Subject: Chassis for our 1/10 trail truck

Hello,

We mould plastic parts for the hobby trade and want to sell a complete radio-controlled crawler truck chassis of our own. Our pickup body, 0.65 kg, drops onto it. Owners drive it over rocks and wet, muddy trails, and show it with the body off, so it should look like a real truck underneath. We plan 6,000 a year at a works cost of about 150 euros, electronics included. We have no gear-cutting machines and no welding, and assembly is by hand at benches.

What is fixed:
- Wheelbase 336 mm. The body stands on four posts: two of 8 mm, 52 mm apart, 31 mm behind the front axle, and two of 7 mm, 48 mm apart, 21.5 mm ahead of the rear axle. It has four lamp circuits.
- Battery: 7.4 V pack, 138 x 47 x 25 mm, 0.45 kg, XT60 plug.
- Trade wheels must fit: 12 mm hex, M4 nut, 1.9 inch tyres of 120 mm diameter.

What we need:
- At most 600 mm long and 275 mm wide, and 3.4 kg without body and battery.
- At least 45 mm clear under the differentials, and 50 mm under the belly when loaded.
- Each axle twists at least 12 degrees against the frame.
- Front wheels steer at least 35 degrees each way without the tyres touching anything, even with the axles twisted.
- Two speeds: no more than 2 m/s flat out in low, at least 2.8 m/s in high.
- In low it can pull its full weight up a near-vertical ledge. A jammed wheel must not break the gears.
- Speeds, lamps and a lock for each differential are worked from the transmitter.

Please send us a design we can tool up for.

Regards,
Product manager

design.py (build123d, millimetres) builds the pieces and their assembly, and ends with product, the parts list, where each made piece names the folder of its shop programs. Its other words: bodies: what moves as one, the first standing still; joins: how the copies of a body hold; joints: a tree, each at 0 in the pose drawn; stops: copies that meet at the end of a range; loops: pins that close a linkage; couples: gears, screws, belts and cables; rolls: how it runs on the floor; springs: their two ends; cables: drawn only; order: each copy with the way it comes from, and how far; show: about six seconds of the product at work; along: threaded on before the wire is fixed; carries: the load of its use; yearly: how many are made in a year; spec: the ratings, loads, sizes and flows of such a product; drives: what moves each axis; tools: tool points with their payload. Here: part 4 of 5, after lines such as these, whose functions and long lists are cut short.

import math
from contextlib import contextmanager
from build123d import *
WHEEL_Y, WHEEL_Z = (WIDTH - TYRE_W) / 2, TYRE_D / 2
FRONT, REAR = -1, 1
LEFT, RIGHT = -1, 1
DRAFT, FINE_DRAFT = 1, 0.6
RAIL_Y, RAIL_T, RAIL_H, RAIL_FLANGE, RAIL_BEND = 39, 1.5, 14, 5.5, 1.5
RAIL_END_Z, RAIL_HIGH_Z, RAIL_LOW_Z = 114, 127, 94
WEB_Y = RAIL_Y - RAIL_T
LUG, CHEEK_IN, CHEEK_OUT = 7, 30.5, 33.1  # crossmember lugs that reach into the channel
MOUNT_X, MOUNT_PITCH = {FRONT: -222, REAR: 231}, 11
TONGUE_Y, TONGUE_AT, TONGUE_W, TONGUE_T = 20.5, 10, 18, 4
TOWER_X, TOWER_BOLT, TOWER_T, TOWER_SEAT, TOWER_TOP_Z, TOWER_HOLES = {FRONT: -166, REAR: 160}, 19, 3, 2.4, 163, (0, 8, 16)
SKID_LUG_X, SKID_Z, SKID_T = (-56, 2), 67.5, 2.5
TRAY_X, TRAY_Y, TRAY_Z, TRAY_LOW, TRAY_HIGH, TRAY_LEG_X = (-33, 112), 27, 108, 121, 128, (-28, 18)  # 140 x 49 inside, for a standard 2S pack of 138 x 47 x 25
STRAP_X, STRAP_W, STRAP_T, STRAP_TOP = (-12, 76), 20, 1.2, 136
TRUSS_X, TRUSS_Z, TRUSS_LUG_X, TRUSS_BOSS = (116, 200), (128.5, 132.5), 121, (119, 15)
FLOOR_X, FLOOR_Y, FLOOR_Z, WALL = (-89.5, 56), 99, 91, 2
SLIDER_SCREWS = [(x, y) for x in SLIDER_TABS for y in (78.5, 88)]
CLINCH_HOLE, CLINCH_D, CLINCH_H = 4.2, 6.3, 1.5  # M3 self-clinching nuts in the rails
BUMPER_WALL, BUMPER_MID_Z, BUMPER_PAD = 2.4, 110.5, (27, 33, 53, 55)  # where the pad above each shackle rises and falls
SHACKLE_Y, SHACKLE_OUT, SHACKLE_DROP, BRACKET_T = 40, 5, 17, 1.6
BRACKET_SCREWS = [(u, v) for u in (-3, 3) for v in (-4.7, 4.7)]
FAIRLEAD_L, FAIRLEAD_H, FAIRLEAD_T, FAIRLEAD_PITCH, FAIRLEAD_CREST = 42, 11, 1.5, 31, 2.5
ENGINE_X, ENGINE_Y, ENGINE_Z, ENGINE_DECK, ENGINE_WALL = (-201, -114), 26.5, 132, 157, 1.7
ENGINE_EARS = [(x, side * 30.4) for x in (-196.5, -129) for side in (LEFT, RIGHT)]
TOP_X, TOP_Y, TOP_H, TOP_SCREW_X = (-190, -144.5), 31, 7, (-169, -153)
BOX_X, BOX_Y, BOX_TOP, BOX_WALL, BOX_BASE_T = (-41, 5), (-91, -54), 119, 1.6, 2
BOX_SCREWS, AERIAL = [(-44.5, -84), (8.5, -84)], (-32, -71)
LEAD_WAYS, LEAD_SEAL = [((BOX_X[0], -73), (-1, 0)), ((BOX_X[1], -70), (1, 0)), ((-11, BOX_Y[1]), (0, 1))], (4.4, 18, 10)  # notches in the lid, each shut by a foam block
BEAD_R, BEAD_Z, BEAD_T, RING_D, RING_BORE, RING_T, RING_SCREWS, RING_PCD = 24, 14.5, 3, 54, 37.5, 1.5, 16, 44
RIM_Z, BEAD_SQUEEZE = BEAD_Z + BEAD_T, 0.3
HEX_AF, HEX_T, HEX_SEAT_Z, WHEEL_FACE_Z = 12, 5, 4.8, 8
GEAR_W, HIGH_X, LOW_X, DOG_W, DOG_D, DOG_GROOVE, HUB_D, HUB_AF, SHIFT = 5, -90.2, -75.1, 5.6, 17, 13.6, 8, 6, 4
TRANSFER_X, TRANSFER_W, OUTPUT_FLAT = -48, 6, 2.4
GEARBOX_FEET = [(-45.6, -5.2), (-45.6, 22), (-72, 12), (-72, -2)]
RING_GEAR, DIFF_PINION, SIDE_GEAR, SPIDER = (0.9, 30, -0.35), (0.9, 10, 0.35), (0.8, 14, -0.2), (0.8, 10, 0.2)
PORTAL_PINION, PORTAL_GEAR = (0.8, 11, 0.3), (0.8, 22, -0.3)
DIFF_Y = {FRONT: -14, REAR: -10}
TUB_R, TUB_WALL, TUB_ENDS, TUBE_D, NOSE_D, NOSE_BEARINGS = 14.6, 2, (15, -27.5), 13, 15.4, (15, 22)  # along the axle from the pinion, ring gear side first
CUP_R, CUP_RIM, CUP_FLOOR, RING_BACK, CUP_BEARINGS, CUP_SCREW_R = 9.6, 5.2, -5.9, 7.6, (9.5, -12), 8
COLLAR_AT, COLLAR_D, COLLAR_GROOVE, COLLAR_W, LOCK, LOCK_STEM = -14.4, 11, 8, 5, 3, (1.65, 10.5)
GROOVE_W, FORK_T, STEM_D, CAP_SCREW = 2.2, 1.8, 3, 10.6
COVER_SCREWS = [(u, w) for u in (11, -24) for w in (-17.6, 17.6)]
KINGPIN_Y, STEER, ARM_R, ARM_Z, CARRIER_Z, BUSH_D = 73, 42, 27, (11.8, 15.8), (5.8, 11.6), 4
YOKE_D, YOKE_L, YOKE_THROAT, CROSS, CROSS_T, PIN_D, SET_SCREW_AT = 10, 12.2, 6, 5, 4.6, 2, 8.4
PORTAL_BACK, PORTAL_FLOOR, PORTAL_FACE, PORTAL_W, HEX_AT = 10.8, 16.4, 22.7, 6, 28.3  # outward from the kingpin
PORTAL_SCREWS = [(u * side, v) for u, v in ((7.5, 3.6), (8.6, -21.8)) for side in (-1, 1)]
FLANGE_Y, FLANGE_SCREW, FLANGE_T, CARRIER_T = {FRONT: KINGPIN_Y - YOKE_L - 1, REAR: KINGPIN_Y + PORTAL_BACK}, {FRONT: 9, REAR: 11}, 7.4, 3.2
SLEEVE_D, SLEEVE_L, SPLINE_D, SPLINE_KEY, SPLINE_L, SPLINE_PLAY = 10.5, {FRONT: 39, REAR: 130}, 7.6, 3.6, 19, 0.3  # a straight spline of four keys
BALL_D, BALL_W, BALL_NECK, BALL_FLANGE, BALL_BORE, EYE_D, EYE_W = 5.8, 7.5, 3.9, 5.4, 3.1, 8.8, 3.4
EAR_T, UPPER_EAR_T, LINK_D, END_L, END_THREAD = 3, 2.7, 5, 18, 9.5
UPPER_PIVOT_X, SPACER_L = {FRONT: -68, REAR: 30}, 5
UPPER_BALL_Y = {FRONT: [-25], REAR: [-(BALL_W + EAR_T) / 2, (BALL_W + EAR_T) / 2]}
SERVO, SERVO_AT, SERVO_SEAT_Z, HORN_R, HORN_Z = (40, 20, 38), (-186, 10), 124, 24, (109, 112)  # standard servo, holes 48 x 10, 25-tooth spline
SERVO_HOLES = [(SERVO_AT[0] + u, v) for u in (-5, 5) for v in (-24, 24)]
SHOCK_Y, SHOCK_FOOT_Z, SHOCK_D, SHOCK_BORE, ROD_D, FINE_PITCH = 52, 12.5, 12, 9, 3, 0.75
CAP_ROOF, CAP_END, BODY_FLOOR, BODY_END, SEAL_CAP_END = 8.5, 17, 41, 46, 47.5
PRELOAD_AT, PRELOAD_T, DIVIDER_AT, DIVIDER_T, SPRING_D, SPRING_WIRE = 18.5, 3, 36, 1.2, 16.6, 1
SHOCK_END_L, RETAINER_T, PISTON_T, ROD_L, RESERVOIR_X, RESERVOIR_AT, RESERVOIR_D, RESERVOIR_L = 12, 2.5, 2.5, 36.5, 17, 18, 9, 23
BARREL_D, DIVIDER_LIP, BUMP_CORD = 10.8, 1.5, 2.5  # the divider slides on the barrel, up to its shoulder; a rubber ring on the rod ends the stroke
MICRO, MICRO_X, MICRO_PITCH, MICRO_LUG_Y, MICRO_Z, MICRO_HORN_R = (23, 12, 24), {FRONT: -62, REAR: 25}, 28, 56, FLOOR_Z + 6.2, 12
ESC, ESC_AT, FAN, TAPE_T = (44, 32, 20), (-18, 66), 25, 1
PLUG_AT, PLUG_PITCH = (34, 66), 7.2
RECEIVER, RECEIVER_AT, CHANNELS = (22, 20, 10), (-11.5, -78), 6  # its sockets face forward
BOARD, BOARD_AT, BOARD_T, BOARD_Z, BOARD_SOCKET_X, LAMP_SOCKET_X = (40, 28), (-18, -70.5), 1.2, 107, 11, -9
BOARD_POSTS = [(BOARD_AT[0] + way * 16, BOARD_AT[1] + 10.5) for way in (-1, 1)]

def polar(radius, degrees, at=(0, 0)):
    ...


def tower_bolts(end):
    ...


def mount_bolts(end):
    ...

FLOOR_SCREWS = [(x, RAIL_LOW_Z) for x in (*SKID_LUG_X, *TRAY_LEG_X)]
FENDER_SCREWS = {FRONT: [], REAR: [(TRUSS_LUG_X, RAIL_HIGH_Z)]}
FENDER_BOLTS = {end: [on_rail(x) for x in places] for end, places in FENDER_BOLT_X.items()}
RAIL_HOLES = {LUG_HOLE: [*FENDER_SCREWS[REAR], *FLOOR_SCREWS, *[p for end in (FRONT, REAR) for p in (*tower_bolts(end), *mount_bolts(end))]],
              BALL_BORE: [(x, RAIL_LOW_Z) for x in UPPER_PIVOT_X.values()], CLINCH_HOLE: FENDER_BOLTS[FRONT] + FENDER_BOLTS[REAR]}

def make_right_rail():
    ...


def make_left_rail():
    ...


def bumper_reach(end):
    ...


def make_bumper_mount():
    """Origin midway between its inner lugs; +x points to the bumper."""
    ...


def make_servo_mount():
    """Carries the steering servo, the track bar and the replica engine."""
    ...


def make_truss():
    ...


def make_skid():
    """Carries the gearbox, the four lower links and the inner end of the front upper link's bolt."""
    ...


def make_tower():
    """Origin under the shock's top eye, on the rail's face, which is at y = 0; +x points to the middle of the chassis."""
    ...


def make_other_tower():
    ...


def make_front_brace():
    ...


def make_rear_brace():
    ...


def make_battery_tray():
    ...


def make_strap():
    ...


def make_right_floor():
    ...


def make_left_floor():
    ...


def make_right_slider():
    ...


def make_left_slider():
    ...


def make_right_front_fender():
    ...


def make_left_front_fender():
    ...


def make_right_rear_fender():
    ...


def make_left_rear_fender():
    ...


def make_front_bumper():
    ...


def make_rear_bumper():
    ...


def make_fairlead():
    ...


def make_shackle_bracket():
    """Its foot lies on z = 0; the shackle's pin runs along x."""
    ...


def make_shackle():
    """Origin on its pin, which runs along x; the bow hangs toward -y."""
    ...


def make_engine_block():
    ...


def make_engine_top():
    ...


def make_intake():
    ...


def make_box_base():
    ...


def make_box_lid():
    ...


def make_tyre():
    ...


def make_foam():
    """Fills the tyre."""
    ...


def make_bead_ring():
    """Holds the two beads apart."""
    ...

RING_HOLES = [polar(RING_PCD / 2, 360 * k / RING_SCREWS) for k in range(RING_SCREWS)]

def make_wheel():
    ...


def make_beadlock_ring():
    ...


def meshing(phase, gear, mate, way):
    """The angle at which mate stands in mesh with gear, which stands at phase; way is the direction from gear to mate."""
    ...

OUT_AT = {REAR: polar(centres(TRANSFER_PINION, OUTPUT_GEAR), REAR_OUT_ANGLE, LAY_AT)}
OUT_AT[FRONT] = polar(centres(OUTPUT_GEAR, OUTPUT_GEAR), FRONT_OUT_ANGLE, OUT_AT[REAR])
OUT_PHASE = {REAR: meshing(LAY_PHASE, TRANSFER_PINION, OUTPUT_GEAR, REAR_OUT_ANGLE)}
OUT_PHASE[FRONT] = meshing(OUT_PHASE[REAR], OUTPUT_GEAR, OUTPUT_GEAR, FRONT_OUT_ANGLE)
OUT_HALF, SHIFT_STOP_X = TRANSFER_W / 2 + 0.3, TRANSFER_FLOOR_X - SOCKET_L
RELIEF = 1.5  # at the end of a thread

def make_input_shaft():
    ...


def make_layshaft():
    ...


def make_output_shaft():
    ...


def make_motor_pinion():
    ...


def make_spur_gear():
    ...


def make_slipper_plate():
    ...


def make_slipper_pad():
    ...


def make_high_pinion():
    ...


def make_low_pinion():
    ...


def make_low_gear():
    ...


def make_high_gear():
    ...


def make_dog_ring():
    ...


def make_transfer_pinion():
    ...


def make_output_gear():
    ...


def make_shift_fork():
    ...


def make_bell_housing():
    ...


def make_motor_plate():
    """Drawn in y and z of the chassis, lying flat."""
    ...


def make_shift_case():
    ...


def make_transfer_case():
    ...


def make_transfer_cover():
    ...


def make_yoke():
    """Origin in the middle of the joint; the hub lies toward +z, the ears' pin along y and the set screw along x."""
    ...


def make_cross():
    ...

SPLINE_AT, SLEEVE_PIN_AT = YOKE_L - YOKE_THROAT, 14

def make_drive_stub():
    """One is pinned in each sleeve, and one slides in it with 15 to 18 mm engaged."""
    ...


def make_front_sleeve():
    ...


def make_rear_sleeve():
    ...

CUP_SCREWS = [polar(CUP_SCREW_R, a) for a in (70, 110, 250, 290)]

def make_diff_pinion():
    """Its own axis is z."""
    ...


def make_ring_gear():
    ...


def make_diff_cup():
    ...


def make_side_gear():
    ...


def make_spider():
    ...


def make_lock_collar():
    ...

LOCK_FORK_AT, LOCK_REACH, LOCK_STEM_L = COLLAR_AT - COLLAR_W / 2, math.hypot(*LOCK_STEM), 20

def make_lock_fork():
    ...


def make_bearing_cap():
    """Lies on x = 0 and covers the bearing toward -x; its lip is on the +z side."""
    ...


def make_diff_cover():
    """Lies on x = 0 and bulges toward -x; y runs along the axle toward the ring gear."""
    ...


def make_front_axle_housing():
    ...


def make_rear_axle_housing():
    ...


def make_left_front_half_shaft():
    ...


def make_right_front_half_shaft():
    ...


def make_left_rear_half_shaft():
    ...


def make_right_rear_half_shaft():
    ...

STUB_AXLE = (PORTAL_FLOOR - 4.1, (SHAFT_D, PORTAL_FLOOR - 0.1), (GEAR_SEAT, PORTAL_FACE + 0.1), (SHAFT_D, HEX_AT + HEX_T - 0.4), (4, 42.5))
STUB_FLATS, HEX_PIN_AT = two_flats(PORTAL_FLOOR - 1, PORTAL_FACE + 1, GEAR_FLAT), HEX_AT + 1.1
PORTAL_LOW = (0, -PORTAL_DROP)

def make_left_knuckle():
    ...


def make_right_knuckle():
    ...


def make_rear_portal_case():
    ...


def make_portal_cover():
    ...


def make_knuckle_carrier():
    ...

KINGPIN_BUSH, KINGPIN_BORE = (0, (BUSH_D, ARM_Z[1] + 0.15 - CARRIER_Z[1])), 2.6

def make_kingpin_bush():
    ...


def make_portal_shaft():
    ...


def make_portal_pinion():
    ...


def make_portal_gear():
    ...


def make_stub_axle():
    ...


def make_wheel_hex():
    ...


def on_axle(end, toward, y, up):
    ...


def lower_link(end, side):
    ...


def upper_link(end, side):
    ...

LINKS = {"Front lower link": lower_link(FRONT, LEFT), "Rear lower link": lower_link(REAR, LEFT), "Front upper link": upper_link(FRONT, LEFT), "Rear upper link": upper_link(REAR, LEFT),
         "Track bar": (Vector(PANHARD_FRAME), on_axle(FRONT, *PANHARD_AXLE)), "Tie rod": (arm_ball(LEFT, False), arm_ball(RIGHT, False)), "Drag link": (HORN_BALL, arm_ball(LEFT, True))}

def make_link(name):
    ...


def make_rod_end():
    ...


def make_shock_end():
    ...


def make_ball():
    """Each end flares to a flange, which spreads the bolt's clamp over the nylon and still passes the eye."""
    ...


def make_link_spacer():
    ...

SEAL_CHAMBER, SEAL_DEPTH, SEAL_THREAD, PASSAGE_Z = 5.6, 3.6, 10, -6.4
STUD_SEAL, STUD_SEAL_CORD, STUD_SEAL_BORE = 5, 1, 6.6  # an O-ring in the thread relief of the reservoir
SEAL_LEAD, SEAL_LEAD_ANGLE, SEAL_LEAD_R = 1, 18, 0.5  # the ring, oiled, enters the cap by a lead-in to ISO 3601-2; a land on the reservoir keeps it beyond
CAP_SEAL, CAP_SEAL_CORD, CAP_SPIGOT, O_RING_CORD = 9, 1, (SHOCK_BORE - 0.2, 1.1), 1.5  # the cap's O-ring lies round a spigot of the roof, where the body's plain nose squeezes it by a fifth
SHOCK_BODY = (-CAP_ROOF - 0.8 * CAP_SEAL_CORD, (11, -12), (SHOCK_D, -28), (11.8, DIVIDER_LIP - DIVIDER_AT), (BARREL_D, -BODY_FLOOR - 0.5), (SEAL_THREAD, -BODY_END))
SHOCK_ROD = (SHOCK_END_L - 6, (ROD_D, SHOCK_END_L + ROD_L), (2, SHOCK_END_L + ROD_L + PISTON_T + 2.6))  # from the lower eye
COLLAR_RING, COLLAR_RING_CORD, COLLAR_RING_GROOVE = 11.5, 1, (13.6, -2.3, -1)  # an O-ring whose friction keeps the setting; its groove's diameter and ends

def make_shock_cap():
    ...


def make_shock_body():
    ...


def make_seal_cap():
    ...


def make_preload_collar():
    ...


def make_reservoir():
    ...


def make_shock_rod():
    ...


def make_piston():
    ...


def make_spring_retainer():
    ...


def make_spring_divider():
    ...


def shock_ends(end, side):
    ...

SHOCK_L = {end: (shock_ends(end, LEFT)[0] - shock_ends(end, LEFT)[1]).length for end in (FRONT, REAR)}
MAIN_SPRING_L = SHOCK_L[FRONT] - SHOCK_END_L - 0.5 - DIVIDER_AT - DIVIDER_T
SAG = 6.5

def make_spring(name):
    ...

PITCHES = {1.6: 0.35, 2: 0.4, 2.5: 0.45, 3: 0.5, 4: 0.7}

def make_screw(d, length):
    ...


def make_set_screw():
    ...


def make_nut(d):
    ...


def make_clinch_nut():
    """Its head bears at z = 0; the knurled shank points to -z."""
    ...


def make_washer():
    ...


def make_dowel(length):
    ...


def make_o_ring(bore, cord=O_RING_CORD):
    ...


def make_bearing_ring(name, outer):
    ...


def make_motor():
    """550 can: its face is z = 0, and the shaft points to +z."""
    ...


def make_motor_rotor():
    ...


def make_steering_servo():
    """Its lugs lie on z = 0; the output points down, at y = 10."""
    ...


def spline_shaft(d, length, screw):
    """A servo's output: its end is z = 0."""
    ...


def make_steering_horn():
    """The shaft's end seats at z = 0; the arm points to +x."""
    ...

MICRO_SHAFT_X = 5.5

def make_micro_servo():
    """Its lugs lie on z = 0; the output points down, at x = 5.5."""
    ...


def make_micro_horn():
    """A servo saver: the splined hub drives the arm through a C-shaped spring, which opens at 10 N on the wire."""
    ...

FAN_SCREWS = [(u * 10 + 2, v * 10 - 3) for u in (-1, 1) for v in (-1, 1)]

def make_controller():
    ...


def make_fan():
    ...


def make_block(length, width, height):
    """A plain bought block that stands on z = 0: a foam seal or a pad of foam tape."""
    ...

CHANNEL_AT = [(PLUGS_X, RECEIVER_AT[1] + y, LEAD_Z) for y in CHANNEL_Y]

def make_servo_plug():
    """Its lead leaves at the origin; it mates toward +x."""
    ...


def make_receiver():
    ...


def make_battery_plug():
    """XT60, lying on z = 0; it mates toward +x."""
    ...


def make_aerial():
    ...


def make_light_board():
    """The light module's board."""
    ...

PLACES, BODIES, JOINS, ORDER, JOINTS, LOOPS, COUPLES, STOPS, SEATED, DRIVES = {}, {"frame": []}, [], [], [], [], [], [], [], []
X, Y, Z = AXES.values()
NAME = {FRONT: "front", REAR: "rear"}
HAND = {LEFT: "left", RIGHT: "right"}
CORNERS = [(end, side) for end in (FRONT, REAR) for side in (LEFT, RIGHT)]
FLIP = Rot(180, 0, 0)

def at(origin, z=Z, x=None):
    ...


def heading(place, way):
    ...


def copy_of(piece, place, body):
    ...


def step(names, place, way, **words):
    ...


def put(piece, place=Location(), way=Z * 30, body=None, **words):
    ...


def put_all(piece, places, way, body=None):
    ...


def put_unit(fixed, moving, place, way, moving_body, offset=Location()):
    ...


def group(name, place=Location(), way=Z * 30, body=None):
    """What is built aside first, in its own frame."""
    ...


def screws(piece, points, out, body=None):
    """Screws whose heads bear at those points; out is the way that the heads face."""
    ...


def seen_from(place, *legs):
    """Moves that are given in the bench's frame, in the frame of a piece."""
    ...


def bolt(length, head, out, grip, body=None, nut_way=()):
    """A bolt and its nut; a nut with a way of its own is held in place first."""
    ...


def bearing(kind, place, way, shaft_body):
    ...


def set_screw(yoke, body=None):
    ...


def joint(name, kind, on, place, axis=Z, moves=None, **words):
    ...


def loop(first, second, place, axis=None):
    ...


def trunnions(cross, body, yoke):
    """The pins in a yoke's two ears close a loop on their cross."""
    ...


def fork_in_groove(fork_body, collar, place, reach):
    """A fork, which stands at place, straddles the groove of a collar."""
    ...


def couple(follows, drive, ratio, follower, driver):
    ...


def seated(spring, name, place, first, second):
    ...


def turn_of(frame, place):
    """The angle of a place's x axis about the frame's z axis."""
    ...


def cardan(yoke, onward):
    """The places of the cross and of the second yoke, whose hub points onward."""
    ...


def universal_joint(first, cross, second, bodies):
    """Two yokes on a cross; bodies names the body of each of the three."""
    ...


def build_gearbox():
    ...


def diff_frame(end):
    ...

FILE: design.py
def driveline(end):
    """From the gearbox to the axle: the places of yoke, cross, yoke, yoke, cross and yoke."""
    output = at((TRANSFER_X + TRANSFER_W / 2 + end * (OUT_HALF + 4 + YOKE_L), *OUT_AT[end]), -X * end, (0, *polar(1, OUT_PHASE[end])))
    far = (diff_frame(end) * Pos(NOSE_BEARINGS[1] + 4 + YOKE_L, 0, 0)).position
    line = (far - output.position).normalized()
    cross, second = cardan(output, line)
    third = at(far, -line, heading(second, X))
    return output, cross, second, third, *cardan(third, X * end)


def build_sleeve(end):
    output, cross, second = driveline(end)[:3]
    name = NAME[end]
    with group(f"{name} driveshaft sleeve", way=[X * end * 8, X * end * 20 - Z * 20]):
        universal_joint(output, cross, second, (f"{name} output", f"{name} upper cross", f"{name} sleeve"))
        put("Drive stub", second * Pos(0, 0, YOKE_THROAT), Z * 8, f"{name} sleeve")
        set_screw(second, f"{name} sleeve")
        tube = put(f"{name.title()} driveshaft sleeve", second * Pos(0, 0, YOKE_L), Z * (SPLINE_L + 2), f"{name} sleeve")
        JOINS.append([put("Knurled pin 2x10", second * at((-YOKE_D / 2, 0, YOKE_L + SLEEVE_PIN_AT), X), Z * 12, f"{name} sleeve"), tube, "press"])
    set_screw(output, f"{name} output")


# ---- Links and shocks
def link(name, ends, body, way, axes=(Y, Y)):
    """A rod with its two ends and their balls; each ball belongs to the body that it is bolted to."""
    (a, on_a), (b, on_b) = ends
    with group(body, way=way, body=body):
        put(name, at((a + b) / 2, b - a, axes[0].cross(b - a)))
        for k, (centre, other, owner, axis) in enumerate(((a, b, on_a, axes[0]), (b, a, on_b, axes[1]))):
            with group(f"{body} end {k + 1}", way=(centre - other).normalized() * (END_THREAD + 1)):
                eye_place = at(centre, other - centre, axis.cross(other - centre))
                put("Rod end", eye_place)
                put("Ball", at(centre, axis), seen_from(at(centre, axis), heading(eye_place, Y * 8)), owner)
    joint(body, "ball", on_a, at(a, b - a, axes[0].cross(b - a)))

def build_shock(end, side):
    name, axle = f"{HAND[side]} {NAME[end]} shock", f"{NAME[end]} axle"
    top, foot_point = shock_ends(end, side)
    rod, length = name + " rod", SHOCK_L[end]
    low = Pos(0, 0, -length)
    place = at(top, top - foot_point, Y.cross(top - foot_point))
    with group(name, place, seen_from(place, Y * side * 2 + Z * 1.3, Y * side * 3 + Z * 1.9, Y * side * 30 + Z * 24), name + " body") as frame:
        body = put("Shock body")
        with group(rod, low, Z * 62, rod):
            put("Shock rod")
            piston = put("Piston", Pos(0, 0, SHOCK_ROD[1][1]), Z * 7)
            put("Nut M2", Pos(0, 0, SHOCK_ROD[1][1] + PISTON_T), Z * 4)
        for k in (0, 1):
            put("Rod seal", Pos(0, 0, -BODY_END + 2.5 - 1.6 * k), -Z * 30)
        upper, lower = Pos(0, 0, -DIVIDER_AT), Pos(0, 0, -DIVIDER_AT - DIVIDER_T - MAIN_SPRING_L)
        put("Spring divider", upper, -Z * 40)
        seal_cap = put("Seal cap", way=-Z * 30)
        seated(put("Tender spring", upper, Z * 28), "Tender spring", frame * upper, name + " body", name + " body")
        with group(f"{name} collar", Pos(0, 0, -PRELOAD_AT), Z * 16):
            put("Preload collar")
            put("Friction ring", Pos(0, 0, sum(COLLAR_RING_GROOVE[1:]) / 2), Z * 4)
        with group(f"{name} cap", way=Z * 9):
            put("Shock cap")
            put("Cap seal", Pos(0, 0, (SHOCK_BODY[0] - CAP_ROOF) / 2), -Z * 10)
        put("Ball", at((0, 0, 0), Y), Z * 8, "frame")
        with group(f"{name} reservoir", Pos(RESERVOIR_X, 0, -RESERVOIR_AT), -Z * 10):
            put("Reservoir")
            put("Reservoir seal", Pos(0, 0, SEAL_LEAD + RELIEF / 2), Z * 8)
        screws("Bleed screw M2x6", [(RESERVOIR_X + 6.5, 0, PASSAGE_Z)], X)
        seated(put("Main spring", lower, -Z * 34), "Main spring", frame * lower, rod, name + " body")
        bump_ring = put("Bump ring", low * Pos(0, 0, SHOCK_END_L + RETAINER_T + BUMP_CORD / 2), -Z * 12, rod)
        put("Spring retainer", low * Pos(0, 0, SHOCK_END_L), -Z * 9, rod)
        put("Shock end", low * Rot(0, 0, 90), -Z * 7, rod)
        ball = frame.inverse() * at(foot_point, X)
        put("Ball", ball, seen_from(ball, X * 8), axle)
    screws("Screw M3x16", [top + Y * side * BALL_W / 2], Y * side)
    screws("Screw M3x16", [foot_point + X * end * BALL_W / 2], X * end, axle)
    bump, droop = length - SHOCK_END_L - RETAINER_T - BUMP_CORD - SEAL_CAP_END, BODY_FLOOR - length + SHOCK_ROD[1][1]
    joint(name + " body", "ball", "frame", frame)
    joint(name, "slide", name + " body", frame * low, moves=rod, range=[-round(droop, 2), round(bump, 2)], lifted=True)
    loop(rod, axle, frame * low)
    STOPS.extend([{"joint": name, "at": round(bump, 2), "between": [bump_ring, seal_cap]}, {"joint": name, "at": -round(droop, 2), "between": [piston, body]}])


# ---- Axles
def portal_frame(end, side):
    return at(on_axle(end, 0, side * KINGPIN_Y, 0), Y * side, -X * side)


def build_differential(end, carrier, fork_place):
    body = f"{NAME[end]} differential"
    with group(body, carrier, heading(carrier.inverse(), X * end * 22), body):
        cup = put("Differential cup")
        put("Side gear", FLIP, -Z * 18)
        put_all("Spider gear", [at((0, 0, 0), X * way, Z) for way in (-1, 1)], X * 14)
        JOINS.append([put("Knurled pin 2x18", at(-X * 9, X), Z * 20), cup, "press"])
        put("Side gear", way=Z * 8)
        ring = put("Ring gear", way=Z * 10)
        screws("Bolt M1.6x5", [(*p, RING_BACK) for p in CUP_SCREWS], Z)
        for seat_at, way in zip(CUP_BEARINGS, (6, -8)):
            step([copy_of("Bearing 6700 outer ring", Pos(0, 0, seat_at), f"{NAME[end]} axle"), copy_of("Bearing 6700 inner ring", Pos(0, 0, seat_at), body)], Location(), Z * way)
        # Collar, fork and spring go into the housing with the differential; the spring is held squeezed on its stem meanwhile
        put("Lock collar", Pos(0, 0, COLLAR_AT), -Z * 4, f"{NAME[end]} lock collar")
        put("Lock fork", carrier.inverse() * fork_place, X * 12, f"{NAME[end]} lock fork")
        spring = fork_place * Pos(0, 0, -FORK_T / 2) * FLIP
        seated(put("Lock spring", carrier.inverse() * spring, Z * LOCK_STEM_L, f"{NAME[end]} axle"), "Lock spring", spring, f"{NAME[end]} lock fork", f"{NAME[end]} axle")
    return ring


def build_portal(end, side, flat):
    """Half shaft, portal and hex; flat is the way in which the half shaft's flats face."""
    name, frame = f"{HAND[side]} {NAME[end]}", portal_frame(end, side)
    axle, diff, wheel = f"{NAME[end]} axle", f"{NAME[end]} differential", f"{name} wheel"
    case_body, drive = (f"{HAND[side]} knuckle", f"{HAND[side]} portal shaft") if end == FRONT else (axle, diff)
    half = at(diff_frame(end).position, Y * side, flat)
    heads = FLANGE_Y[FRONT] - KINGPIN_Y + CARRIER_T if end == FRONT else PORTAL_FLOOR - 2
    ears = [(frame * Pos(way * FLANGE_SCREW[end], 0, heads)).position for way in (-1, 1)]
    if end == FRONT:
        bearing("MR105", frame * Pos(0, 0, -YOKE_L - 4), 6, diff)
        put("Knuckle carrier", frame, Z * 6)
        screws("Screw M2.5x10", ears, Y * side)
        inner = at(frame.position, -Y * side, flat)
        cross, outer = cardan(inner, Y * side)
        turned_to = Rot(0, 0, turn_of(frame, outer))
        with group(f"{name} jointed shaft", way=Y * side * 100):
            universal_joint(inner, cross, outer, (diff, f"{HAND[side]} cross", drive))
            put(f"{name.capitalize()} half shaft", half, -Z * 8, diff)
            set_screw(inner, diff)
            put("Portal shaft", outer, Z * 8, drive)
            set_screw(outer, drive)
        # The range is given at the loaded height; the tyres clear at full lock over a level axle's whole stroke. Twisted to a stop and steered hard, they run in the flares of the front fenders
        joint(case_body, "hinge", axle, at(frame.position), **({"range": [-STEER, STEER], "after": {f"{hand} front shock": SAG for hand in HAND.values()}} if side == LEFT else {}))
        joint(f"{HAND[side]} cross", "hinge", diff, inner, Y)
        joint(drive, "hinge", case_body, at(outer.position, Y))
        trunnions(f"{HAND[side]} cross", drive, outer)
    else:
        put(f"{name.capitalize()} half shaft", half, Z * 110, diff)
        turned_to = Rot(0, 0, turn_of(frame, half))
    low = Pos(*PORTAL_LOW) * Rot(0, 0, meshing(turn_of(Location(), turned_to), PORTAL_PINION, PORTAL_GEAR, -90))
    with group(f"{name} portal case", frame, Z * 34, case_body):
        put(f"{HAND[side].title()} knuckle" if end == FRONT else "Rear portal case")
        bearing("MR115", Pos(0, 0, YOKE_L), 12, drive)
        bearing("MR115", low * Pos(0, 0, STUB_AXLE[0]), 12, wheel)
    if end == FRONT:
        for way in (-1, 1):
            put("Kingpin bush", at(frame.position + Z * way * CARRIER_Z[1], Z * way), Z * 5)
            screws("Screw M2.5x10", [frame.position + Z * way * (CARRIER_Z[1] + KINGPIN_BUSH[1][1])], Z * way)
    else:
        screws("Screw M2.5x10", ears, Y * side)
    pinion = put("Portal pinion", frame * turned_to * Pos(0, 0, PORTAL_FLOOR + 0.15), Z * 11, drive)
    with group(f"{name} stub axle", frame * low, Z * 14, wheel):
        put("Stub axle")
        gear = put("Portal gear", Pos(0, 0, PORTAL_FLOOR + 0.15), -Z * 11)
    with group(f"{name} portal cover", frame, Z * 22, case_body):
        put("Portal cover")
        bearing("623", Pos(0, 0, PORTAL_FACE + 0.1), -7, drive)
        bearing("MR115", low * Pos(0, 0, PORTAL_FACE + 0.1), -7, wheel)
    screws("Screw M2x8", [(frame * Pos(*p, PORTAL_FACE + 2)).position for p in PORTAL_SCREWS], Y * side, case_body)
    put("Dowel 2x10", frame * low * at((-5, 0, HEX_PIN_AT), X), Z * 10, wheel)
    put("Wheel hex", frame * low * Pos(0, 0, HEX_AT), Z * 16, wheel)
    joint(wheel, "hinge", case_body, at((frame * low * Pos(0, 0, WHEEL_Y - KINGPIN_Y)).position, Y))
    couple(wheel, drive, -PORTAL_PINION[1] / PORTAL_GEAR[1], gear, pinion)
    return frame * low * Pos(0, 0, WHEEL_Y - KINGPIN_Y)


def build_axle(end):
    name, frame, toward = NAME[end], diff_frame(end), -X * end
    axle, pinion_body, diff = f"{name} axle", f"{name} pinion", f"{name} differential"
    output, _, second, third, lower_cross, last = driveline(end)
    pinion_place = at(frame.position, toward, heading(last, X))
    carrier = frame * Rot(0, 0, 180 / RING_GEAR[1] - turn_of(at(frame.position, toward, -Y), pinion_place) * DIFF_PINION[1] / RING_GEAR[1])
    side_on = lambda u, w=0, n=0: on_axle(end, n, DIFF_Y[end] - u, w)
    joint(f"left {name} lower link at the axle", "ball", f"left {name} lower link", at(lower_link(end, LEFT)[1], X), moves=axle)
    with group(f"{name} driveshaft slider", way=heading(second, Z * 22)):
        universal_joint(last, lower_cross, third, (pinion_body, f"{name} lower cross", f"{name} slider"))
        put("Drive stub", third * Pos(0, 0, YOKE_THROAT), Z * 8, f"{name} slider")
        set_screw(third, f"{name} slider")
    with group(axle, way=[-X * 20 if end == FRONT else X * 130, -Z * 70], body=axle):
        put(f"{name.title()} axle housing", Pos(on_axle(end, 0, 0, 0)))
        for n, way in zip(NOSE_BEARINGS, (-22, 6)):
            bearing("MR115", pinion_place * Pos(0, 0, n), way, pinion_body)
        pinion = put("Differential pinion", pinion_place, -Z * 36, pinion_body)
        fork_place = at(side_on(LOCK_FORK_AT, LOCK_STEM[1], LOCK_STEM[0]), -Y, toward * LOCK_STEM[0] + Z * LOCK_STEM[1])
        ring = build_differential(end, carrier, fork_place)
        for seat_at, lip in zip(CUP_BEARINGS, (1, -1)):
            cap = at(side_on(seat_at + 2), -Y * lip, toward)
            put("Bearing cap", cap, -X * 16)
            screws("Screw M2x8", [(cap * Pos(-3.5, way * CAP_SCREW, 0.5)).position for way in (-1, 1)], -toward)
        hubs = {side: build_portal(end, side, heading(carrier, X)) for side in (LEFT, RIGHT)}
        put("Differential cover", Plane(frame.position, x_dir=toward, z_dir=toward.cross(-Y)).location, -X * 20)
        screws("Screw M2x8", [side_on(u, w, -2) for u, w in COVER_SCREWS], -toward)
        for side in (LEFT, RIGHT)[:len(UPPER_BALL_Y[end])]:
            a, b = upper_link(end, side)
            link(f"{name.title()} upper link", ((a, "frame"), (b, axle)), f"{HAND[side]} {name} upper link", Z * 12)
            loop(f"{HAND[side]} {name} upper link", axle, at(b))
        count = len(UPPER_BALL_Y[end])
        bolt(10 + 10 * count, upper_link(end, LEFT)[1] - Y * (BALL_W / 2 + EAR_T), -Y, count * (BALL_W + EAR_T) + EAR_T)
    set_screw(last, pinion_body)
    for side in (LEFT, RIGHT):
        a, b = lower_link(end, side)
        link(f"{name.title()} lower link", ((a, "frame"), (b, axle)), f"{HAND[side]} {name} lower link", -Z * 20)
        bolt(20, b + Y * side * (BALL_W / 2 + EAR_T + 0.05), Y * side, BALL_W + 2 * EAR_T + 0.1, axle, [-Z * 20])
        bolt(20, a + Y * side * (BALL_W / 2 + EAR_T), Y * side, BALL_W + 2 * EAR_T, nut_way=[X * end * 14, -Z * 20])
    loop(f"right {name} lower link", axle, at(lower_link(end, RIGHT)[1]))
    for side in (LEFT, RIGHT)[:count]:
        ear = UPPER_EAR_T - 2 * (RAIL_LOW_Z - SKID_Z) * math.tan(math.radians(FINE_DRAFT)) if end == FRONT else 0  # the single front link's bolt is held at both ends
        bolt(25 if ear else 20, Vector(UPPER_PIVOT_X[end], side * RAIL_Y, RAIL_LOW_Z), Y * side, RAIL_T + SPACER_L + BALL_W + ear)
    joint(f"{name} upper cross", "hinge", f"{name} output", output, Y)
    joint(f"{name} sleeve", "hinge", f"{name} upper cross", second, Y)
    joint(f"{name} slider", "slide", f"{name} sleeve", third)
    joint(f"{name} lower cross", "hinge", f"{name} slider", third, Y)
    joint(pinion_body, "hinge", axle, at(last.position, X))
    trunnions(f"{name} lower cross", pinion_body, last)
    joint(diff, "hinge", axle, at(frame.position, Y))
    couple(diff, pinion_body, -end * DIFF_PINION[1] / RING_GEAR[1], ring, pinion)
    joint(f"{name} lock fork", "slide", axle, fork_place * FLIP, range=[0, LOCK])
    joint(f"{name} lock collar", "slide", diff, at(side_on(LOCK_FORK_AT), Y))
    fork_in_groove(f"{name} lock fork", f"{name} lock collar", fork_place, LOCK_REACH)
    return hubs


def build_steering():
    a, b = LINKS["Track bar"]
    link("Track bar", ((a, "frame"), (b, "front axle")), "track bar", [-X * 6, -X * 20 - Z * 14], (X, X))
    loop("track bar", "front axle", at(b))
    bolt(16, a - X * BALL_W / 2, -X, BALL_W + EAR_T + 0.05)
    screws("Screw M3x16", [b - X * BALL_W / 2], -X, "front axle")


def build_steering_rods():
    a, b = LINKS["Tie rod"]
    link("Tie rod", ((a, "left knuckle"), (b, "right knuckle")), "tie rod", -X * 20, (Z, Z))
    loop("tie rod", "right knuckle", at(b))
    bolt(16, b - Z * BALL_W / 2, -Z, BALL_W + ARM_Z[1] - ARM_Z[0], "right knuckle")
    horn, arm = LINKS["Drag link"]
    link("Drag link", ((arm, "left knuckle"), (horn, "steering servo")), "drag link", [-X * 7, -X * 14 - Z * 14], (Z, Z))
    loop("drag link", "steering servo", at(horn))
    bolt(25, a - Z * BALL_W / 2, -Z, 2 * BALL_W + ARM_Z[1] - ARM_Z[0], "left knuckle")
    screws("Bolt M3x12", [horn - Z * BALL_W / 2], -Z, "steering servo")


def build_wheel(name, place):
    with group(name, place, Z * 40, name):
        put("Bead ring")
        put("Tyre foam", way=Z * 36)
        put("Tyre", way=None, in_place="opened")
        put("Wheel", way=-Z * 44)
        put("Beadlock ring", Pos(0, 0, RIM_Z), Z * 8)
        screws("Screw M1.6x5", [(*p, RIM_Z + RING_T) for p in RING_HOLES], Z)
    put("Locknut M4", place * Pos(0, 0, WHEEL_FACE_Z), Z * 14, name)


# ---- Chassis
def mount_place(end):
    return at((MOUNT_X[end], 0, RAIL_END_Z), Z, X * end)


def through_rail(points, side, thickness):
    return [(x, side * (RAIL_Y + thickness), z) for x, z in points]


def build_rail(side):
    with group(f"{HAND[side]} rail", way=Y * side * 20):
        rail = put(f"{HAND[side].title()} rail")
        nuts = put_all("Clinch nut", [at(p, -Y * side) for p in through_rail(RAIL_HOLES[CLINCH_HOLE], side, -RAIL_T)], Z * 7)
    JOINS.extend([nut, rail, "press"] for nut in nuts)


def build_frame():
    build_rail(RIGHT)
    with group("gearbox", way=-Y * 80):
        build_gearbox()
        for end in (FRONT, REAR):
            build_sleeve(end)
        put("Skid plate", way=-Z * 36)
        screws("Screw M3x10", [(*p, SKID_Z - SKID_T) for p in GEARBOX_FEET], -Z)
    with group("tray and truss", way=[-Y * 6, Z * 50]):
        put("Battery tray")
        put("Truss", way=Z * 20)
        screws("Screw M3x10", [(TRUSS_BOSS[0], side * TRUSS_BOSS[1], TRAY_HIGH - 5) for side in (LEFT, RIGHT)], -Z)
    for x in STRAP_X:
        JOINS.append([put("Battery strap", Pos(x, 0, 0), None, in_place="threaded"), "Battery tray-1", "tie"])
    with group("steering servo", way=[-Y * 6, -X * 30, Z * 40]):
        put("Servo mount")
        shaft_end = at((*SERVO_AT, HORN_Z[1] - 1), -Z, -X)
        case = Pos(SERVO_AT[0], 0, SERVO_SEAT_Z)
        servo = put_unit("Steering servo", "Steering servo output", case, Z * 24, "steering servo", case.inverse() * shaft_end)
        screws("Screw M3x10", [(*p, SERVO_SEAT_Z + 2.5) for p in SERVO_HOLES], Z)
        put("Steering horn", shaft_end, Z * 6, "steering servo")
        screws("Bolt M3x6", [(*SERVO_AT, HORN_Z[0])], -Z, "steering servo")
    joint("steering servo", "hinge", "frame", shaft_end, -Z)
    DRIVES.append({"joint": "left knuckle", "by": servo, "rated": 1.1, "peak": 3.2, "speed": 330})
    for end in (FRONT, REAR):
        put("Bumper mount", mount_place(end), seen_from(mount_place(end), -Y * 6, X * end * 35))
    build_rail(LEFT)
    for side in (LEFT, RIGHT):
        for end in (FRONT, REAR):
            put("Shock tower" if side == -end else "Mirrored shock tower", at((TOWER_X[end], side * RAIL_Y, 0), Z, X * side), Y * 15)
            screws("Screw M3x10", through_rail(tower_bolts(end), side, TOWER_SEAT), Y * side)
            screws("Screw M3x8", through_rail(mount_bolts(end), side, 0), Y * side)
        with group(f"{HAND[side]} floor", way=Y * side * 20):
            put(f"{HAND[side].title()} floor pan")
            put(f"{HAND[side].title()} slider", way=-Z * 15)
            screws("Screw M3x10", [(x, side * y, FLOOR_Z) for x, y in SLIDER_SCREWS], Z)
        screws("Screw M3x10", through_rail(FLOOR_SCREWS, side, WALL + 0.07), Y * side)
    for end, side in ((FRONT, LEFT), (REAR, LEFT), (REAR, RIGHT)):
        put("Link spacer", at((UPPER_PIVOT_X[end], side * WEB_Y, RAIL_LOW_Z), -Y * side), [Z * 5, Y * side * 25])


def build_micro_servo(name, end, side, stroke):
    """A servo on its side, whose horn pulls a fork by a sheathed wire."""
    case = at((MICRO_X[end], side * MICRO_LUG_Y, MICRO_Z), Y * side, X)
    shaft_end = at((case * Pos(MICRO_SHAFT_X, 0, -10)).position, -Y * side, Z)
    with group(f"{name} servo", way=Z * 25):
        servo = put_unit("Micro servo", "Micro servo output", case, None, f"{name} servo", case.inverse() * shaft_end)
        put("Micro horn", shaft_end, Z * 5, f"{name} servo")
        screws("Bolt M2x5", [(shaft_end * Pos(0, 0, 1)).position], -Y * side, f"{name} servo")
    screws("Screw M2x6", [(case * Pos(way * MICRO_PITCH / 2, 0, 2)).position for way in (-1, 1)], Y * side)
    swing = round(math.degrees(abs(stroke) / MICRO_HORN_R), 1)
    joint(f"{name} servo", "hinge", "frame", at(shaft_end.position, Y * (1 if end == FRONT else -1)), range=[0, swing])
    COUPLES.append({"follows": f"{name} fork", "drive": f"{name} servo", "ratio": stroke / swing, "cable": True})
    DRIVES.append({"joint": f"{name} servo", "by": servo, "rated": 0.1, "peak": 0.3, "speed": 500})


def build_electrics():
    build_micro_servo("front lock", FRONT, LEFT, LOCK)
    build_micro_servo("rear lock", REAR, LEFT, LOCK)
    build_micro_servo("shift", FRONT, RIGHT, -SHIFT)
    tape = put("Controller tape", Pos(*ESC_AT, FLOOR_Z))
    fins = Pos(*ESC_AT, FLOOR_Z + TAPE_T + ESC[2] + 7)
    JOINS.extend([[tape, "Right floor pan-1", "glue"], [put("Speed controller", Pos(*ESC_AT, FLOOR_Z + TAPE_T)), tape, "glue"]])
    put("Controller fan", fins * Pos(2, -3, 0), Z * 10)
    screws("Bolt M2x12", [(fins * Pos(*p, 8)).position for p in FAN_SCREWS], Z)
    put("Battery plug", Pos(*PLUG_AT, FLOOR_Z))  # it hangs on its leads and lies beside the tray, in reach of the pack's own lead
    base = put("Receiver box base")
    tape = put("Receiver tape", Pos(*RECEIVER_AT, FLOOR_Z + BOX_BASE_T))
    receiver = put("Receiver", Pos(*RECEIVER_AT, FLOOR_Z + BOX_BASE_T + TAPE_T))
    JOINS.extend([[tape, base, "glue"], [receiver, tape, "glue"]])
    JOINS.extend([plug, receiver, "press"] for plug in put_all("Servo plug", [Pos(channel) for channel in CHANNEL_AT], [-X * 9, Z * 20]))
    put("Light board", Pos(*BOARD_AT, BOARD_Z))
    screws("Screw M2x6", [(*p, BOARD_Z + BOARD_T) for p in BOARD_POSTS], Z)
    put_all("Lead seal", [at((*p, FLOOR_Z + BOX_BASE_T), Z, (*way, 0)) * Pos(-LEAD_SEAL[0] / 2 - 0.3, 0, 0) for p, way in LEAD_WAYS], Z * 12)
    with group("receiver lid"):
        lid = put("Receiver box lid")
        JOINS.append([put("Aerial", Pos(*AERIAL, BOX_TOP + 3), None, in_place="threaded"), lid, "press"])
    screws("Screw M2x10", [(*p, FLOOR_Z + BOX_BASE_T + 2) for p in BOX_SCREWS], Z)


def build_covers():
    with group("engine", way=Z * 45):
        block = put("Engine block")
        put("Engine top", way=Z * 8)
        screws("Screw M2x6", [(x, 0, ENGINE_DECK - ENGINE_WALL) for x in TOP_SCREW_X], -Z)
    screws("Screw M2x8", [(*p, ENGINE_Z + 2) for p in ENGINE_EARS], Z)
    JOINS.append([put("Intake", way=Z * 12), block, "glue"])
    for end in (FRONT, REAR):
        put(f"{NAME[end].title()} brace", way=Z * 22)
        for side in (LEFT, RIGHT):
            screws("Screw M3x16", [(TOWER_X[end] - end * TOWER_HOLES[-1], side * (SHOCK_Y - BALL_W / 2), TOWER_TOP_Z)], Y * side)


def build_fenders():
    for end in (FRONT, REAR):
        for side in (LEFT, RIGHT):
            put(f"{HAND[side].title()} {NAME[end]} fender", way=[Y * side * 2, Z * 80])
            screws("Bolt M3x6", through_rail(FENDER_BOLTS[end], side, WALL), Y * side)
            if FENDER_SCREWS[end]:
                screws("Screw M3x10", through_rail(FENDER_SCREWS[end], side, WALL), Y * side)


def build_bumper(end):
    face = at((bumper_reach(end), 0, BUMPER_MID_Z - RAIL_END_Z), X)
    with group(f"{NAME[end]} bumper", mount_place(end), X * 45):
        put(f"{NAME[end].title()} bumper")
        if end == FRONT:
            put("Fairlead", face, Z * 6)
            screws("Screw M1.6x5", [(face * Pos(side * FAIRLEAD_PITCH / 2, 0, FAIRLEAD_T)).position for side in (LEFT, RIGHT)], X)
            for side in (LEFT, RIGHT):
                bracket = face * Pos(side * SHACKLE_Y, 0, 0)
                put("Shackle bracket", bracket, Z * 6)
                screws("Screw M1.6x5", [(bracket * Pos(*p, BRACKET_T)).position for p in BRACKET_SCREWS], X)
                pin = bracket * Pos(0, 0, SHACKLE_OUT) * Rot(0, 90 - 90 * side, 0)
                put("Shackle", pin, Z * side * 10, f"{HAND[-side]} shackle")
                screws("Screw M2x10", [(pin * Pos(5.1, 0, 0)).position], Y * side, f"{HAND[-side]} shackle")
                joint(f"{HAND[-side]} shackle", "hinge", "frame", mount_place(end) * pin, X, slack=True)
    underside = -LUG / 2 - TONGUE_T + 0.5 + (bumper_reach(REAR) - TONGUE_AT) * math.tan(math.radians(FINE_DRAFT))
    screws("Screw M3x10", [(mount_place(end) * Pos(TONGUE_AT, side * TONGUE_Y, underside)).position for side in (LEFT, RIGHT)], -Z)


build_frame()
HUBS = {end: build_axle(end) for end in (FRONT, REAR)}
build_steering()
for corner in CORNERS:
    build_shock(*corner)
build_steering_rods()
build_fenders()
build_electrics()
build_covers()
for either in (FRONT, REAR):
    build_bumper(either)
    for hand, hub in HUBS[either].items():
        build_wheel(f"{HAND[hand]} {NAME[either]} wheel", hub)


def copies(piece, shape):
    return [shape.moved(place) for place in PLACES[piece]]


if __name__ == "__main__":
    assembly = Compound(children=[
        *copies("Right rail", make_right_rail()),  # Right rail
        *copies("Left rail", make_left_rail()),  # Left rail
        *copies("Skid plate", make_skid()),  # Skid plate
        *copies("Servo mount", make_servo_mount()),  # Servo mount
        *copies("Truss", make_truss()),  # Truss
        *copies("Bumper mount", make_bumper_mount()),  # Bumper mount
        *copies("Shock tower", make_tower()),  # Shock tower
        *copies("Mirrored shock tower", make_other_tower()),  # Mirrored shock tower
        *copies("Front brace", make_front_brace()),  # Front brace
        *copies("Rear brace", make_rear_brace()),  # Rear brace
        *copies("Battery tray", make_battery_tray()),  # Battery tray
        *copies("Left floor pan", make_left_floor()),  # Left floor pan
        *copies("Right floor pan", make_right_floor()),  # Right floor pan
        *copies("Left slider", make_left_slider()),  # Left slider
        *copies("Right slider", make_right_slider()),  # Right slider
        *copies("Left front fender", make_left_front_fender()),  # Left front fender
        *copies("Left rear fender", make_left_rear_fender()),  # Left rear fender
        *copies("Right front fender", make_right_front_fender()),  # Right front fender
        *copies("Right rear fender", make_right_rear_fender()),  # Right rear fender
        *copies("Front bumper", make_front_bumper()),  # Front bumper
        *copies("Rear bumper", make_rear_bumper()),  # Rear bumper
        *copies("Fairlead", make_fairlead()),  # Fairlead
        *copies("Shackle bracket", make_shackle_bracket()),  # Shackle bracket
        *copies("Shackle", make_shackle()),  # Shackle
        *copies("Engine block", make_engine_block()),  # Engine block
        *copies("Engine top", make_engine_top()),  # Engine top
        *copies("Intake", make_intake()),  # Intake
        *copies("Receiver box base", make_box_base()),  # Receiver box base
        *copies("Receiver box lid", make_box_lid()),  # Receiver box lid
        *copies("Light board", make_light_board()),  # Light board
        *copies("Tyre", make_tyre()),  # Tyre
        *copies("Tyre foam", make_foam()),  # Tyre foam
        *copies("Bead ring", make_bead_ring()),  # Bead ring
        *copies("Wheel", make_wheel()),  # Wheel
        *copies("Beadlock ring", make_beadlock_ring()),  # Beadlock ring
        *copies("Motor plate", make_motor_plate()),  # Motor plate
        *copies("Bell housing", make_bell_housing()),  # Bell housing
        *copies("Shift case", make_shift_case()),  # Shift case
        *copies("Transfer case", make_transfer_case()),  # Transfer case
        *copies("Transfer cover", make_transfer_cover()),  # Transfer cover
        *copies("Motor pinion", make_motor_pinion()),  # Motor pinion
        *copies("Spur gear", make_spur_gear()),  # Spur gear
        *copies("Slipper plate", make_slipper_plate()),  # Slipper plate
        *copies("High pinion", make_high_pinion()),  # High pinion
        *copies("Low pinion", make_low_pinion()),  # Low pinion
        *copies("High gear", make_high_gear()),  # High gear
        *copies("Low gear", make_low_gear()),  # Low gear
        *copies("Transfer pinion", make_transfer_pinion()),  # Transfer pinion
        *copies("Output gear", make_output_gear()),  # Output gear
        *copies("Portal pinion", make_portal_pinion()),  # Portal pinion
        *copies("Portal gear", make_portal_gear()),  # Portal gear
        *copies("Wheel hex", make_wheel_hex()),  # Wheel hex
        *copies("Joint cross", make_cross()),  # Joint cross
        *copies("Slipper pad", make_slipper_pad()),  # Slipper pad
        *copies("Input shaft", make_input_shaft()),  # Input shaft
        *copies("Layshaft", make_layshaft()),  # Layshaft
        *copies("Output shaft", make_output_shaft()),  # Output shaft
        *copies("Drive stub", make_drive_stub()),  # Drive stub
        *copies("Left front half shaft", make_left_front_half_shaft()),  # Left front half shaft
        *copies("Right front half shaft", make_right_front_half_shaft()),  # Right front half shaft
        *copies("Left rear half shaft", make_left_rear_half_shaft()),  # Left rear half shaft
        *copies("Right rear half shaft", make_right_rear_half_shaft()),  # Right rear half shaft
        *copies("Portal shaft", make_portal_shaft()),  # Portal shaft
        *copies("Stub axle", make_stub_axle()),  # Stub axle
        *copies("Shift fork", make_shift_fork()),  # Shift fork
        *copies("Lock fork", make_lock_fork()),  # Lock fork
        *copies("Yoke", make_yoke()),  # Yoke
        *copies("Dog ring", make_dog_ring()),  # Dog ring
        *copies("Lock collar", make_lock_collar()),  # Lock collar
        *copies("Front driveshaft sleeve", make_front_sleeve()),  # Front driveshaft sleeve
        *copies("Rear driveshaft sleeve", make_rear_sleeve()),  # Rear driveshaft sleeve
        *copies("Front axle housing", make_front_axle_housing()),  # Front axle housing
        *copies("Rear axle housing", make_rear_axle_housing()),  # Rear axle housing
        *copies("Differential cover", make_diff_cover()),  # Differential cover
        *copies("Bearing cap", make_bearing_cap()),  # Bearing cap
        *copies("Differential pinion", make_diff_pinion()),  # Differential pinion
        *copies("Ring gear", make_ring_gear()),  # Ring gear
        *copies("Differential cup", make_diff_cup()),  # Differential cup
        *copies("Side gear", make_side_gear()),  # Side gear
        *copies("Spider gear", make_spider()),  # Spider gear
        *copies("Knuckle carrier", make_knuckle_carrier()),  # Knuckle carrier
        *copies("Left knuckle", make_left_knuckle()),  # Left knuckle
        *copies("Right knuckle", make_right_knuckle()),  # Right knuckle
        *copies("Rear portal case", make_rear_portal_case()),  # Rear portal case
        *copies("Portal cover", make_portal_cover()),  # Portal cover
        *copies("Kingpin bush", make_kingpin_bush()),  # Kingpin bush
        *copies("Front lower link", make_link("Front lower link")),  # Front lower link
        *copies("Rear lower link", make_link("Rear lower link")),  # Rear lower link
        *copies("Front upper link", make_link("Front upper link")),  # Front upper link
        *copies("Rear upper link", make_link("Rear upper link")),  # Rear upper link
        *copies("Track bar", make_link("Track bar")),  # Track bar

        *copies("Tie rod", make_link("Tie rod")),  # Tie rod
        *copies("Drag link", make_link("Drag link")),  # Drag link
        *copies("Rod end", make_rod_end()),  # Rod end
        *copies("Shock end", make_shock_end()),  # Shock end
        *copies("Ball", make_ball()),  # Ball
        *copies("Link spacer", make_link_spacer()),  # Link spacer
        *copies("Shock cap", make_shock_cap()),  # Shock cap
        *copies("Shock body", make_shock_body()),  # Shock body
        *copies("Seal cap", make_seal_cap()),  # Seal cap
        *copies("Preload collar", make_preload_collar()),  # Preload collar
        *copies("Reservoir", make_reservoir()),  # Reservoir
        *copies("Shock rod", make_shock_rod()),  # Shock rod
        *copies("Piston", make_piston()),  # Piston
        *copies("Spring retainer", make_spring_retainer()),  # Spring retainer
        *copies("Spring divider", make_spring_divider()),  # Spring divider
        *copies("Tender spring", make_spring("Tender spring")),  # Tender spring
        *copies("Main spring", make_spring("Main spring")),  # Main spring
        *copies("Slipper spring", make_spring("Slipper spring")),  # Slipper spring
        *copies("Shift spring", make_spring("Shift spring")),  # Shift spring
        *copies("Lock spring", make_spring("Lock spring")),  # Lock spring
        *copies("Screw M1.6x5", make_screw(1.6, 5)),  # Screw M1.6x5
        *copies("Screw M2x6", make_screw(2, 6)),  # Screw M2x6
        *copies("Screw M2x8", make_screw(2, 8)),  # Screw M2x8
        *copies("Screw M2x10", make_screw(2, 10)),  # Screw M2x10
        *copies("Screw M2x20", make_screw(2, 20)),  # Screw M2x20
        *copies("Screw M2.5x10", make_screw(2.5, 10)),  # Screw M2.5x10
        *copies("Screw M3x8", make_screw(3, 8)),  # Screw M3x8
        *copies("Screw M3x10", make_screw(3, 10)),  # Screw M3x10
        *copies("Screw M3x16", make_screw(3, 16)),  # Screw M3x16
        *copies("Bolt M1.6x5", make_screw(1.6, 5)),  # Bolt M1.6x5
        *copies("Bolt M2x5", make_screw(2, 5)),  # Bolt M2x5
        *copies("Bolt M2x12", make_screw(2, 12)),  # Bolt M2x12
        *copies("Bolt M3x6", make_screw(3, 6)),  # Bolt M3x6
        *copies("Bolt M3x12", make_screw(3, 12)),  # Bolt M3x12
        *copies("Bolt M3x16", make_screw(3, 16)),  # Bolt M3x16
        *copies("Bolt M3x20", make_screw(3, 20)),  # Bolt M3x20
        *copies("Bolt M3x25", make_screw(3, 25)),  # Bolt M3x25
        *copies("Bolt M3x30", make_screw(3, 30)),  # Bolt M3x30
        *copies("Set screw", make_set_screw()),  # Set screw
        *copies("Nut M2", make_nut(2)),  # Nut M2
        *copies("Clinch nut", make_clinch_nut()),  # Clinch nut
        *copies("Locknut M3", make_nut(3)),  # Locknut M3
        *copies("Locknut M4", make_nut(4)),  # Locknut M4
        *copies("Washer M4", make_washer()),  # Washer M4
        *copies("Dowel 2x10", make_dowel(10)),  # Dowel 2x10
        *copies("Knurled pin 2x4", make_dowel(4)),  # Knurled pin 2x4
        *copies("Knurled pin 2x10", make_dowel(10)),  # Knurled pin 2x10
        *copies("Knurled pin 2x18", make_dowel(18)),  # Knurled pin 2x18
        *copies("Rod seal", make_o_ring(ROD_D)),  # Rod seal
        *copies("Cap seal", make_o_ring(CAP_SEAL, CAP_SEAL_CORD)),  # Cap seal
        *copies("Bump ring", make_o_ring(ROD_D, BUMP_CORD)),  # Bump ring
        *copies("Reservoir seal", make_o_ring(STUD_SEAL, STUD_SEAL_CORD)),  # Reservoir seal
        *copies("Bleed screw M2x6", make_screw(2, 6)),  # Bleed screw M2x6
        *copies("Friction ring", make_o_ring(COLLAR_RING, COLLAR_RING_CORD)),  # Friction ring
        *copies("Bearing MR105 outer ring", make_bearing_ring("MR105", True)),  # Bearing MR105 outer ring
        *copies("Bearing MR105 inner ring", make_bearing_ring("MR105", False)),  # Bearing MR105 inner ring
        *copies("Bearing MR84 outer ring", make_bearing_ring("MR84", True)),  # Bearing MR84 outer ring
        *copies("Bearing MR84 inner ring", make_bearing_ring("MR84", False)),  # Bearing MR84 inner ring
        *copies("Bearing MR115 outer ring", make_bearing_ring("MR115", True)),  # Bearing MR115 outer ring
        *copies("Bearing MR115 inner ring", make_bearing_ring("MR115", False)),  # Bearing MR115 inner ring
        *copies("Bearing 623 outer ring", make_bearing_ring("623", True)),  # Bearing 623 outer ring
        *copies("Bearing 623 inner ring", make_bearing_ring("623", False)),  # Bearing 623 inner ring
        *copies("Bearing 6700 outer ring", make_bearing_ring("6700", True)),  # Bearing 6700 outer ring
        *copies("Bearing 6700 inner ring", make_bearing_ring("6700", False)),  # Bearing 6700 inner ring
        *copies("Motor", make_motor()),  # Motor
        *copies("Motor rotor", make_motor_rotor()),  # Motor rotor
        *copies("Steering servo", make_steering_servo()),  # Steering servo
        *copies("Steering servo output", spline_shaft(5.9, 9.5, 3)),  # Steering servo output
        *copies("Steering horn", make_steering_horn()),  # Steering horn
        *copies("Micro servo", make_micro_servo()),  # Micro servo
        *copies("Micro servo output", spline_shaft(4.8, 7.8, 2)),  # Micro servo output
        *copies("Micro horn", make_micro_horn()),  # Micro horn
        *copies("Speed controller", make_controller()),  # Speed controller
        *copies("Controller fan", make_fan()),  # Controller fan
        *copies("Controller tape", make_block(*ESC[:2], TAPE_T)),  # Controller tape
        *copies("Receiver", make_receiver()),  # Receiver
        *copies("Servo plug", make_servo_plug()),  # Servo plug
        *copies("Receiver tape", make_block(*RECEIVER[:2], TAPE_T)),  # Receiver tape
        *copies("Lead seal", make_block(*LEAD_SEAL)),  # Lead seal
        *copies("Battery plug", make_battery_plug()),  # Battery plug
        *copies("Aerial", make_aerial()),  # Aerial
        *copies("Battery strap", make_strap()),  # Battery strap
    ])


# ======== Product ========
def made(folder, material, finish):
    return {"folder": folder, "material": material, "finish": finish}


def bought(name, finish, material, grams=None, **words):
    return {"bought": name, "finish": finish, "material": material, **({"grams": grams} if grams else {}), **words}


def tapped(d, start, end):
    return {"male": False, "d": d, "pitch": PITCHES[d], "from": list(start), "to": list(end)}


def screw_piece(name):
    d, length = (float(size) for size in name.rpartition(" M")[2].split("x"))
    forming = name.startswith("Screw")
    if not forming and d == 3:
        return {"bought": f"ISO7380 M3x{length:g}", "finish": "blackened steel"}
    thread = {"male": True, "d": d, "pitch": -PITCHES[d] if forming else PITCHES[d], "from": [0, 0, 0], "to": [0, 0, -length]}
    return bought(f"{'thread-forming ' * forming}button head socket screw M{d:g}x{length:g}", "zinc steel" if d == 1.6 else "blackened steel", "steel", threads=[thread])


MOTOR_NAME = "brushed DC motor, 550 size, 20 turns, 7.4 to 11.1 V, 14500 rpm, 0.3 N m stall, with suppression capacitors"
SERVO_NAME = "waterproof digital servo 30 kg cm, 7.4 V, metal gears, with potentiometer"
MICRO_NAME = "micro servo 3 kg cm, 7.4 V, metal gears, with potentiometer"
PIECES = {
    "Right rail": made("right_rail", "steel DC01", "black paint"),
    "Left rail": made("left_rail", "steel DC01", "black paint"),
    "Skid plate": made("skid", "PA6-GF30", "#1e1f21 plastic"),
    "Servo mount": made("servo_mount", "PA6-GF30", "#1e1f21 plastic"),
    "Truss": made("truss", "PA6-GF30", "#1e1f21 plastic"),
    "Bumper mount": made("bumper_mount", "PA6-GF30", "#1e1f21 plastic"),
    "Shock tower": made("tower", "PA6-GF30", "#1e1f21 plastic"),
    "Mirrored shock tower": made("other_tower", "PA6-GF30", "#1e1f21 plastic"),
    "Front brace": made("front_brace", "PA6-GF30", "#1e1f21 plastic"),
    "Rear brace": made("rear_brace", "PA6-GF30", "#1e1f21 plastic"),
    "Battery tray": made("battery_tray", "PA6-GF30", "#1e1f21 plastic"),
    "Left floor pan": made("left_floor", "PA6-GF30", "#3a3c3f plastic"),
    "Right floor pan": made("right_floor", "PA6-GF30", "#3a3c3f plastic"),
    "Left slider": made("left_slider", "PA6-GF30", "#3a3c3f plastic"),
    "Right slider": made("right_slider", "PA6-GF30", "#3a3c3f plastic"),
    "Left front fender": made("left_front_fender", "PP", "#3a3c3f plastic"),
    "Left rear fender": made("left_rear_fender", "PP", "#3a3c3f plastic"),
    "Right front fender": made("right_front_fender", "PP", "#3a3c3f plastic"),
    "Right rear fender": made("right_rear_fender", "PP", "#3a3c3f plastic"),
    "Front bumper": made("front_bumper", "PA6-GF30", "#3a3c3f plastic"),
    "Rear bumper": made("rear_bumper", "PA6-GF30", "#3a3c3f plastic"),
    "Fairlead": made("fairlead", "aluminium 5052-H32", "aluminium"),
    "Shackle bracket": made("shackle_bracket", "zinc", "#b3141c paint"),
    "Shackle": made("shackle", "zinc", "#b3141c paint"),
    "Engine block": made("engine_block", "ABS", "#1e1f21 plastic"),
    "Engine top": made("engine_top", "ABS", "#f2531e plastic"),
    "Intake": made("intake", "ABS", "#1e1f21 plastic"),
    "Receiver box base": made("box_base", "ABS", "#3a3c3f plastic"),
    "Receiver box lid": made("box_lid", "ABS", "#3a3c3f plastic"),
    "Light board": made("light_board", "FR4", "green plastic"),
    "Tyre": made("tyre", "rubber NR", "black rubber"),
    "Tyre foam": made("foam", "foam", "grey foam"),
    "Bead ring": made("bead_ring", "PP", "#1e1f21 plastic"),
    "Wheel": made("wheel", "PA6-GF30", "#1e1f21 plastic"),
    "Beadlock ring": made("beadlock_ring", "aluminium 5052-H32", "aluminium"),
    "Motor plate": made("motor_plate", "aluminium 5052-H32", "#1c1c1e anodised aluminium"),
    "Bell housing": made("bell_housing", "PA6-GF30", "#1e1f21 plastic"),
    "Shift case": made("shift_case", "PA6-GF30", "#1e1f21 plastic"),
    "Transfer case": made("transfer_case", "PA6-GF30", "#1e1f21 plastic"),
    "Transfer cover": made("transfer_cover", "PA6-GF30", "#1e1f21 plastic"),
    "Motor pinion": made("motor_pinion", "sintered steel", "steel"),
    "Spur gear": made("spur_gear", "sintered steel", "steel"),
    "Slipper plate": made("slipper_plate", "sintered steel", "steel"),
    "High pinion": made("high_pinion", "sintered steel", "steel"),
    "Low pinion": made("low_pinion", "sintered steel", "steel"),
    "High gear": made("high_gear", "sintered steel", "steel"),
    "Low gear": made("low_gear", "sintered steel", "steel"),
    "Transfer pinion": made("transfer_pinion", "sintered steel", "steel"),
    "Output gear": made("output_gear", "sintered steel", "steel"),
    "Portal pinion": made("portal_pinion", "sintered steel", "steel"),
    "Portal gear": made("portal_gear", "sintered steel", "steel"),
    "Wheel hex": made("wheel_hex", "sintered steel", "steel"),
    "Joint cross": made("cross", "case-hardening steel 16MnCr5", "steel"),
    "Slipper pad": made("slipper_pad", "cork", "cork"),
    "Input shaft": made("input_shaft", "alloy steel 42CrMo4", "steel"),
    "Layshaft": made("layshaft", "alloy steel 42CrMo4", "steel"),
    "Output shaft": made("output_shaft", "alloy steel 42CrMo4", "steel"),
    "Drive stub": made("drive_stub", "alloy steel 42CrMo4", "steel"),
    "Left front half shaft": made("left_front_half_shaft", "alloy steel 42CrMo4", "steel"),
    "Right front half shaft": made("right_front_half_shaft", "alloy steel 42CrMo4", "steel"),
    "Left rear half shaft": made("left_rear_half_shaft", "alloy steel 42CrMo4", "steel"),
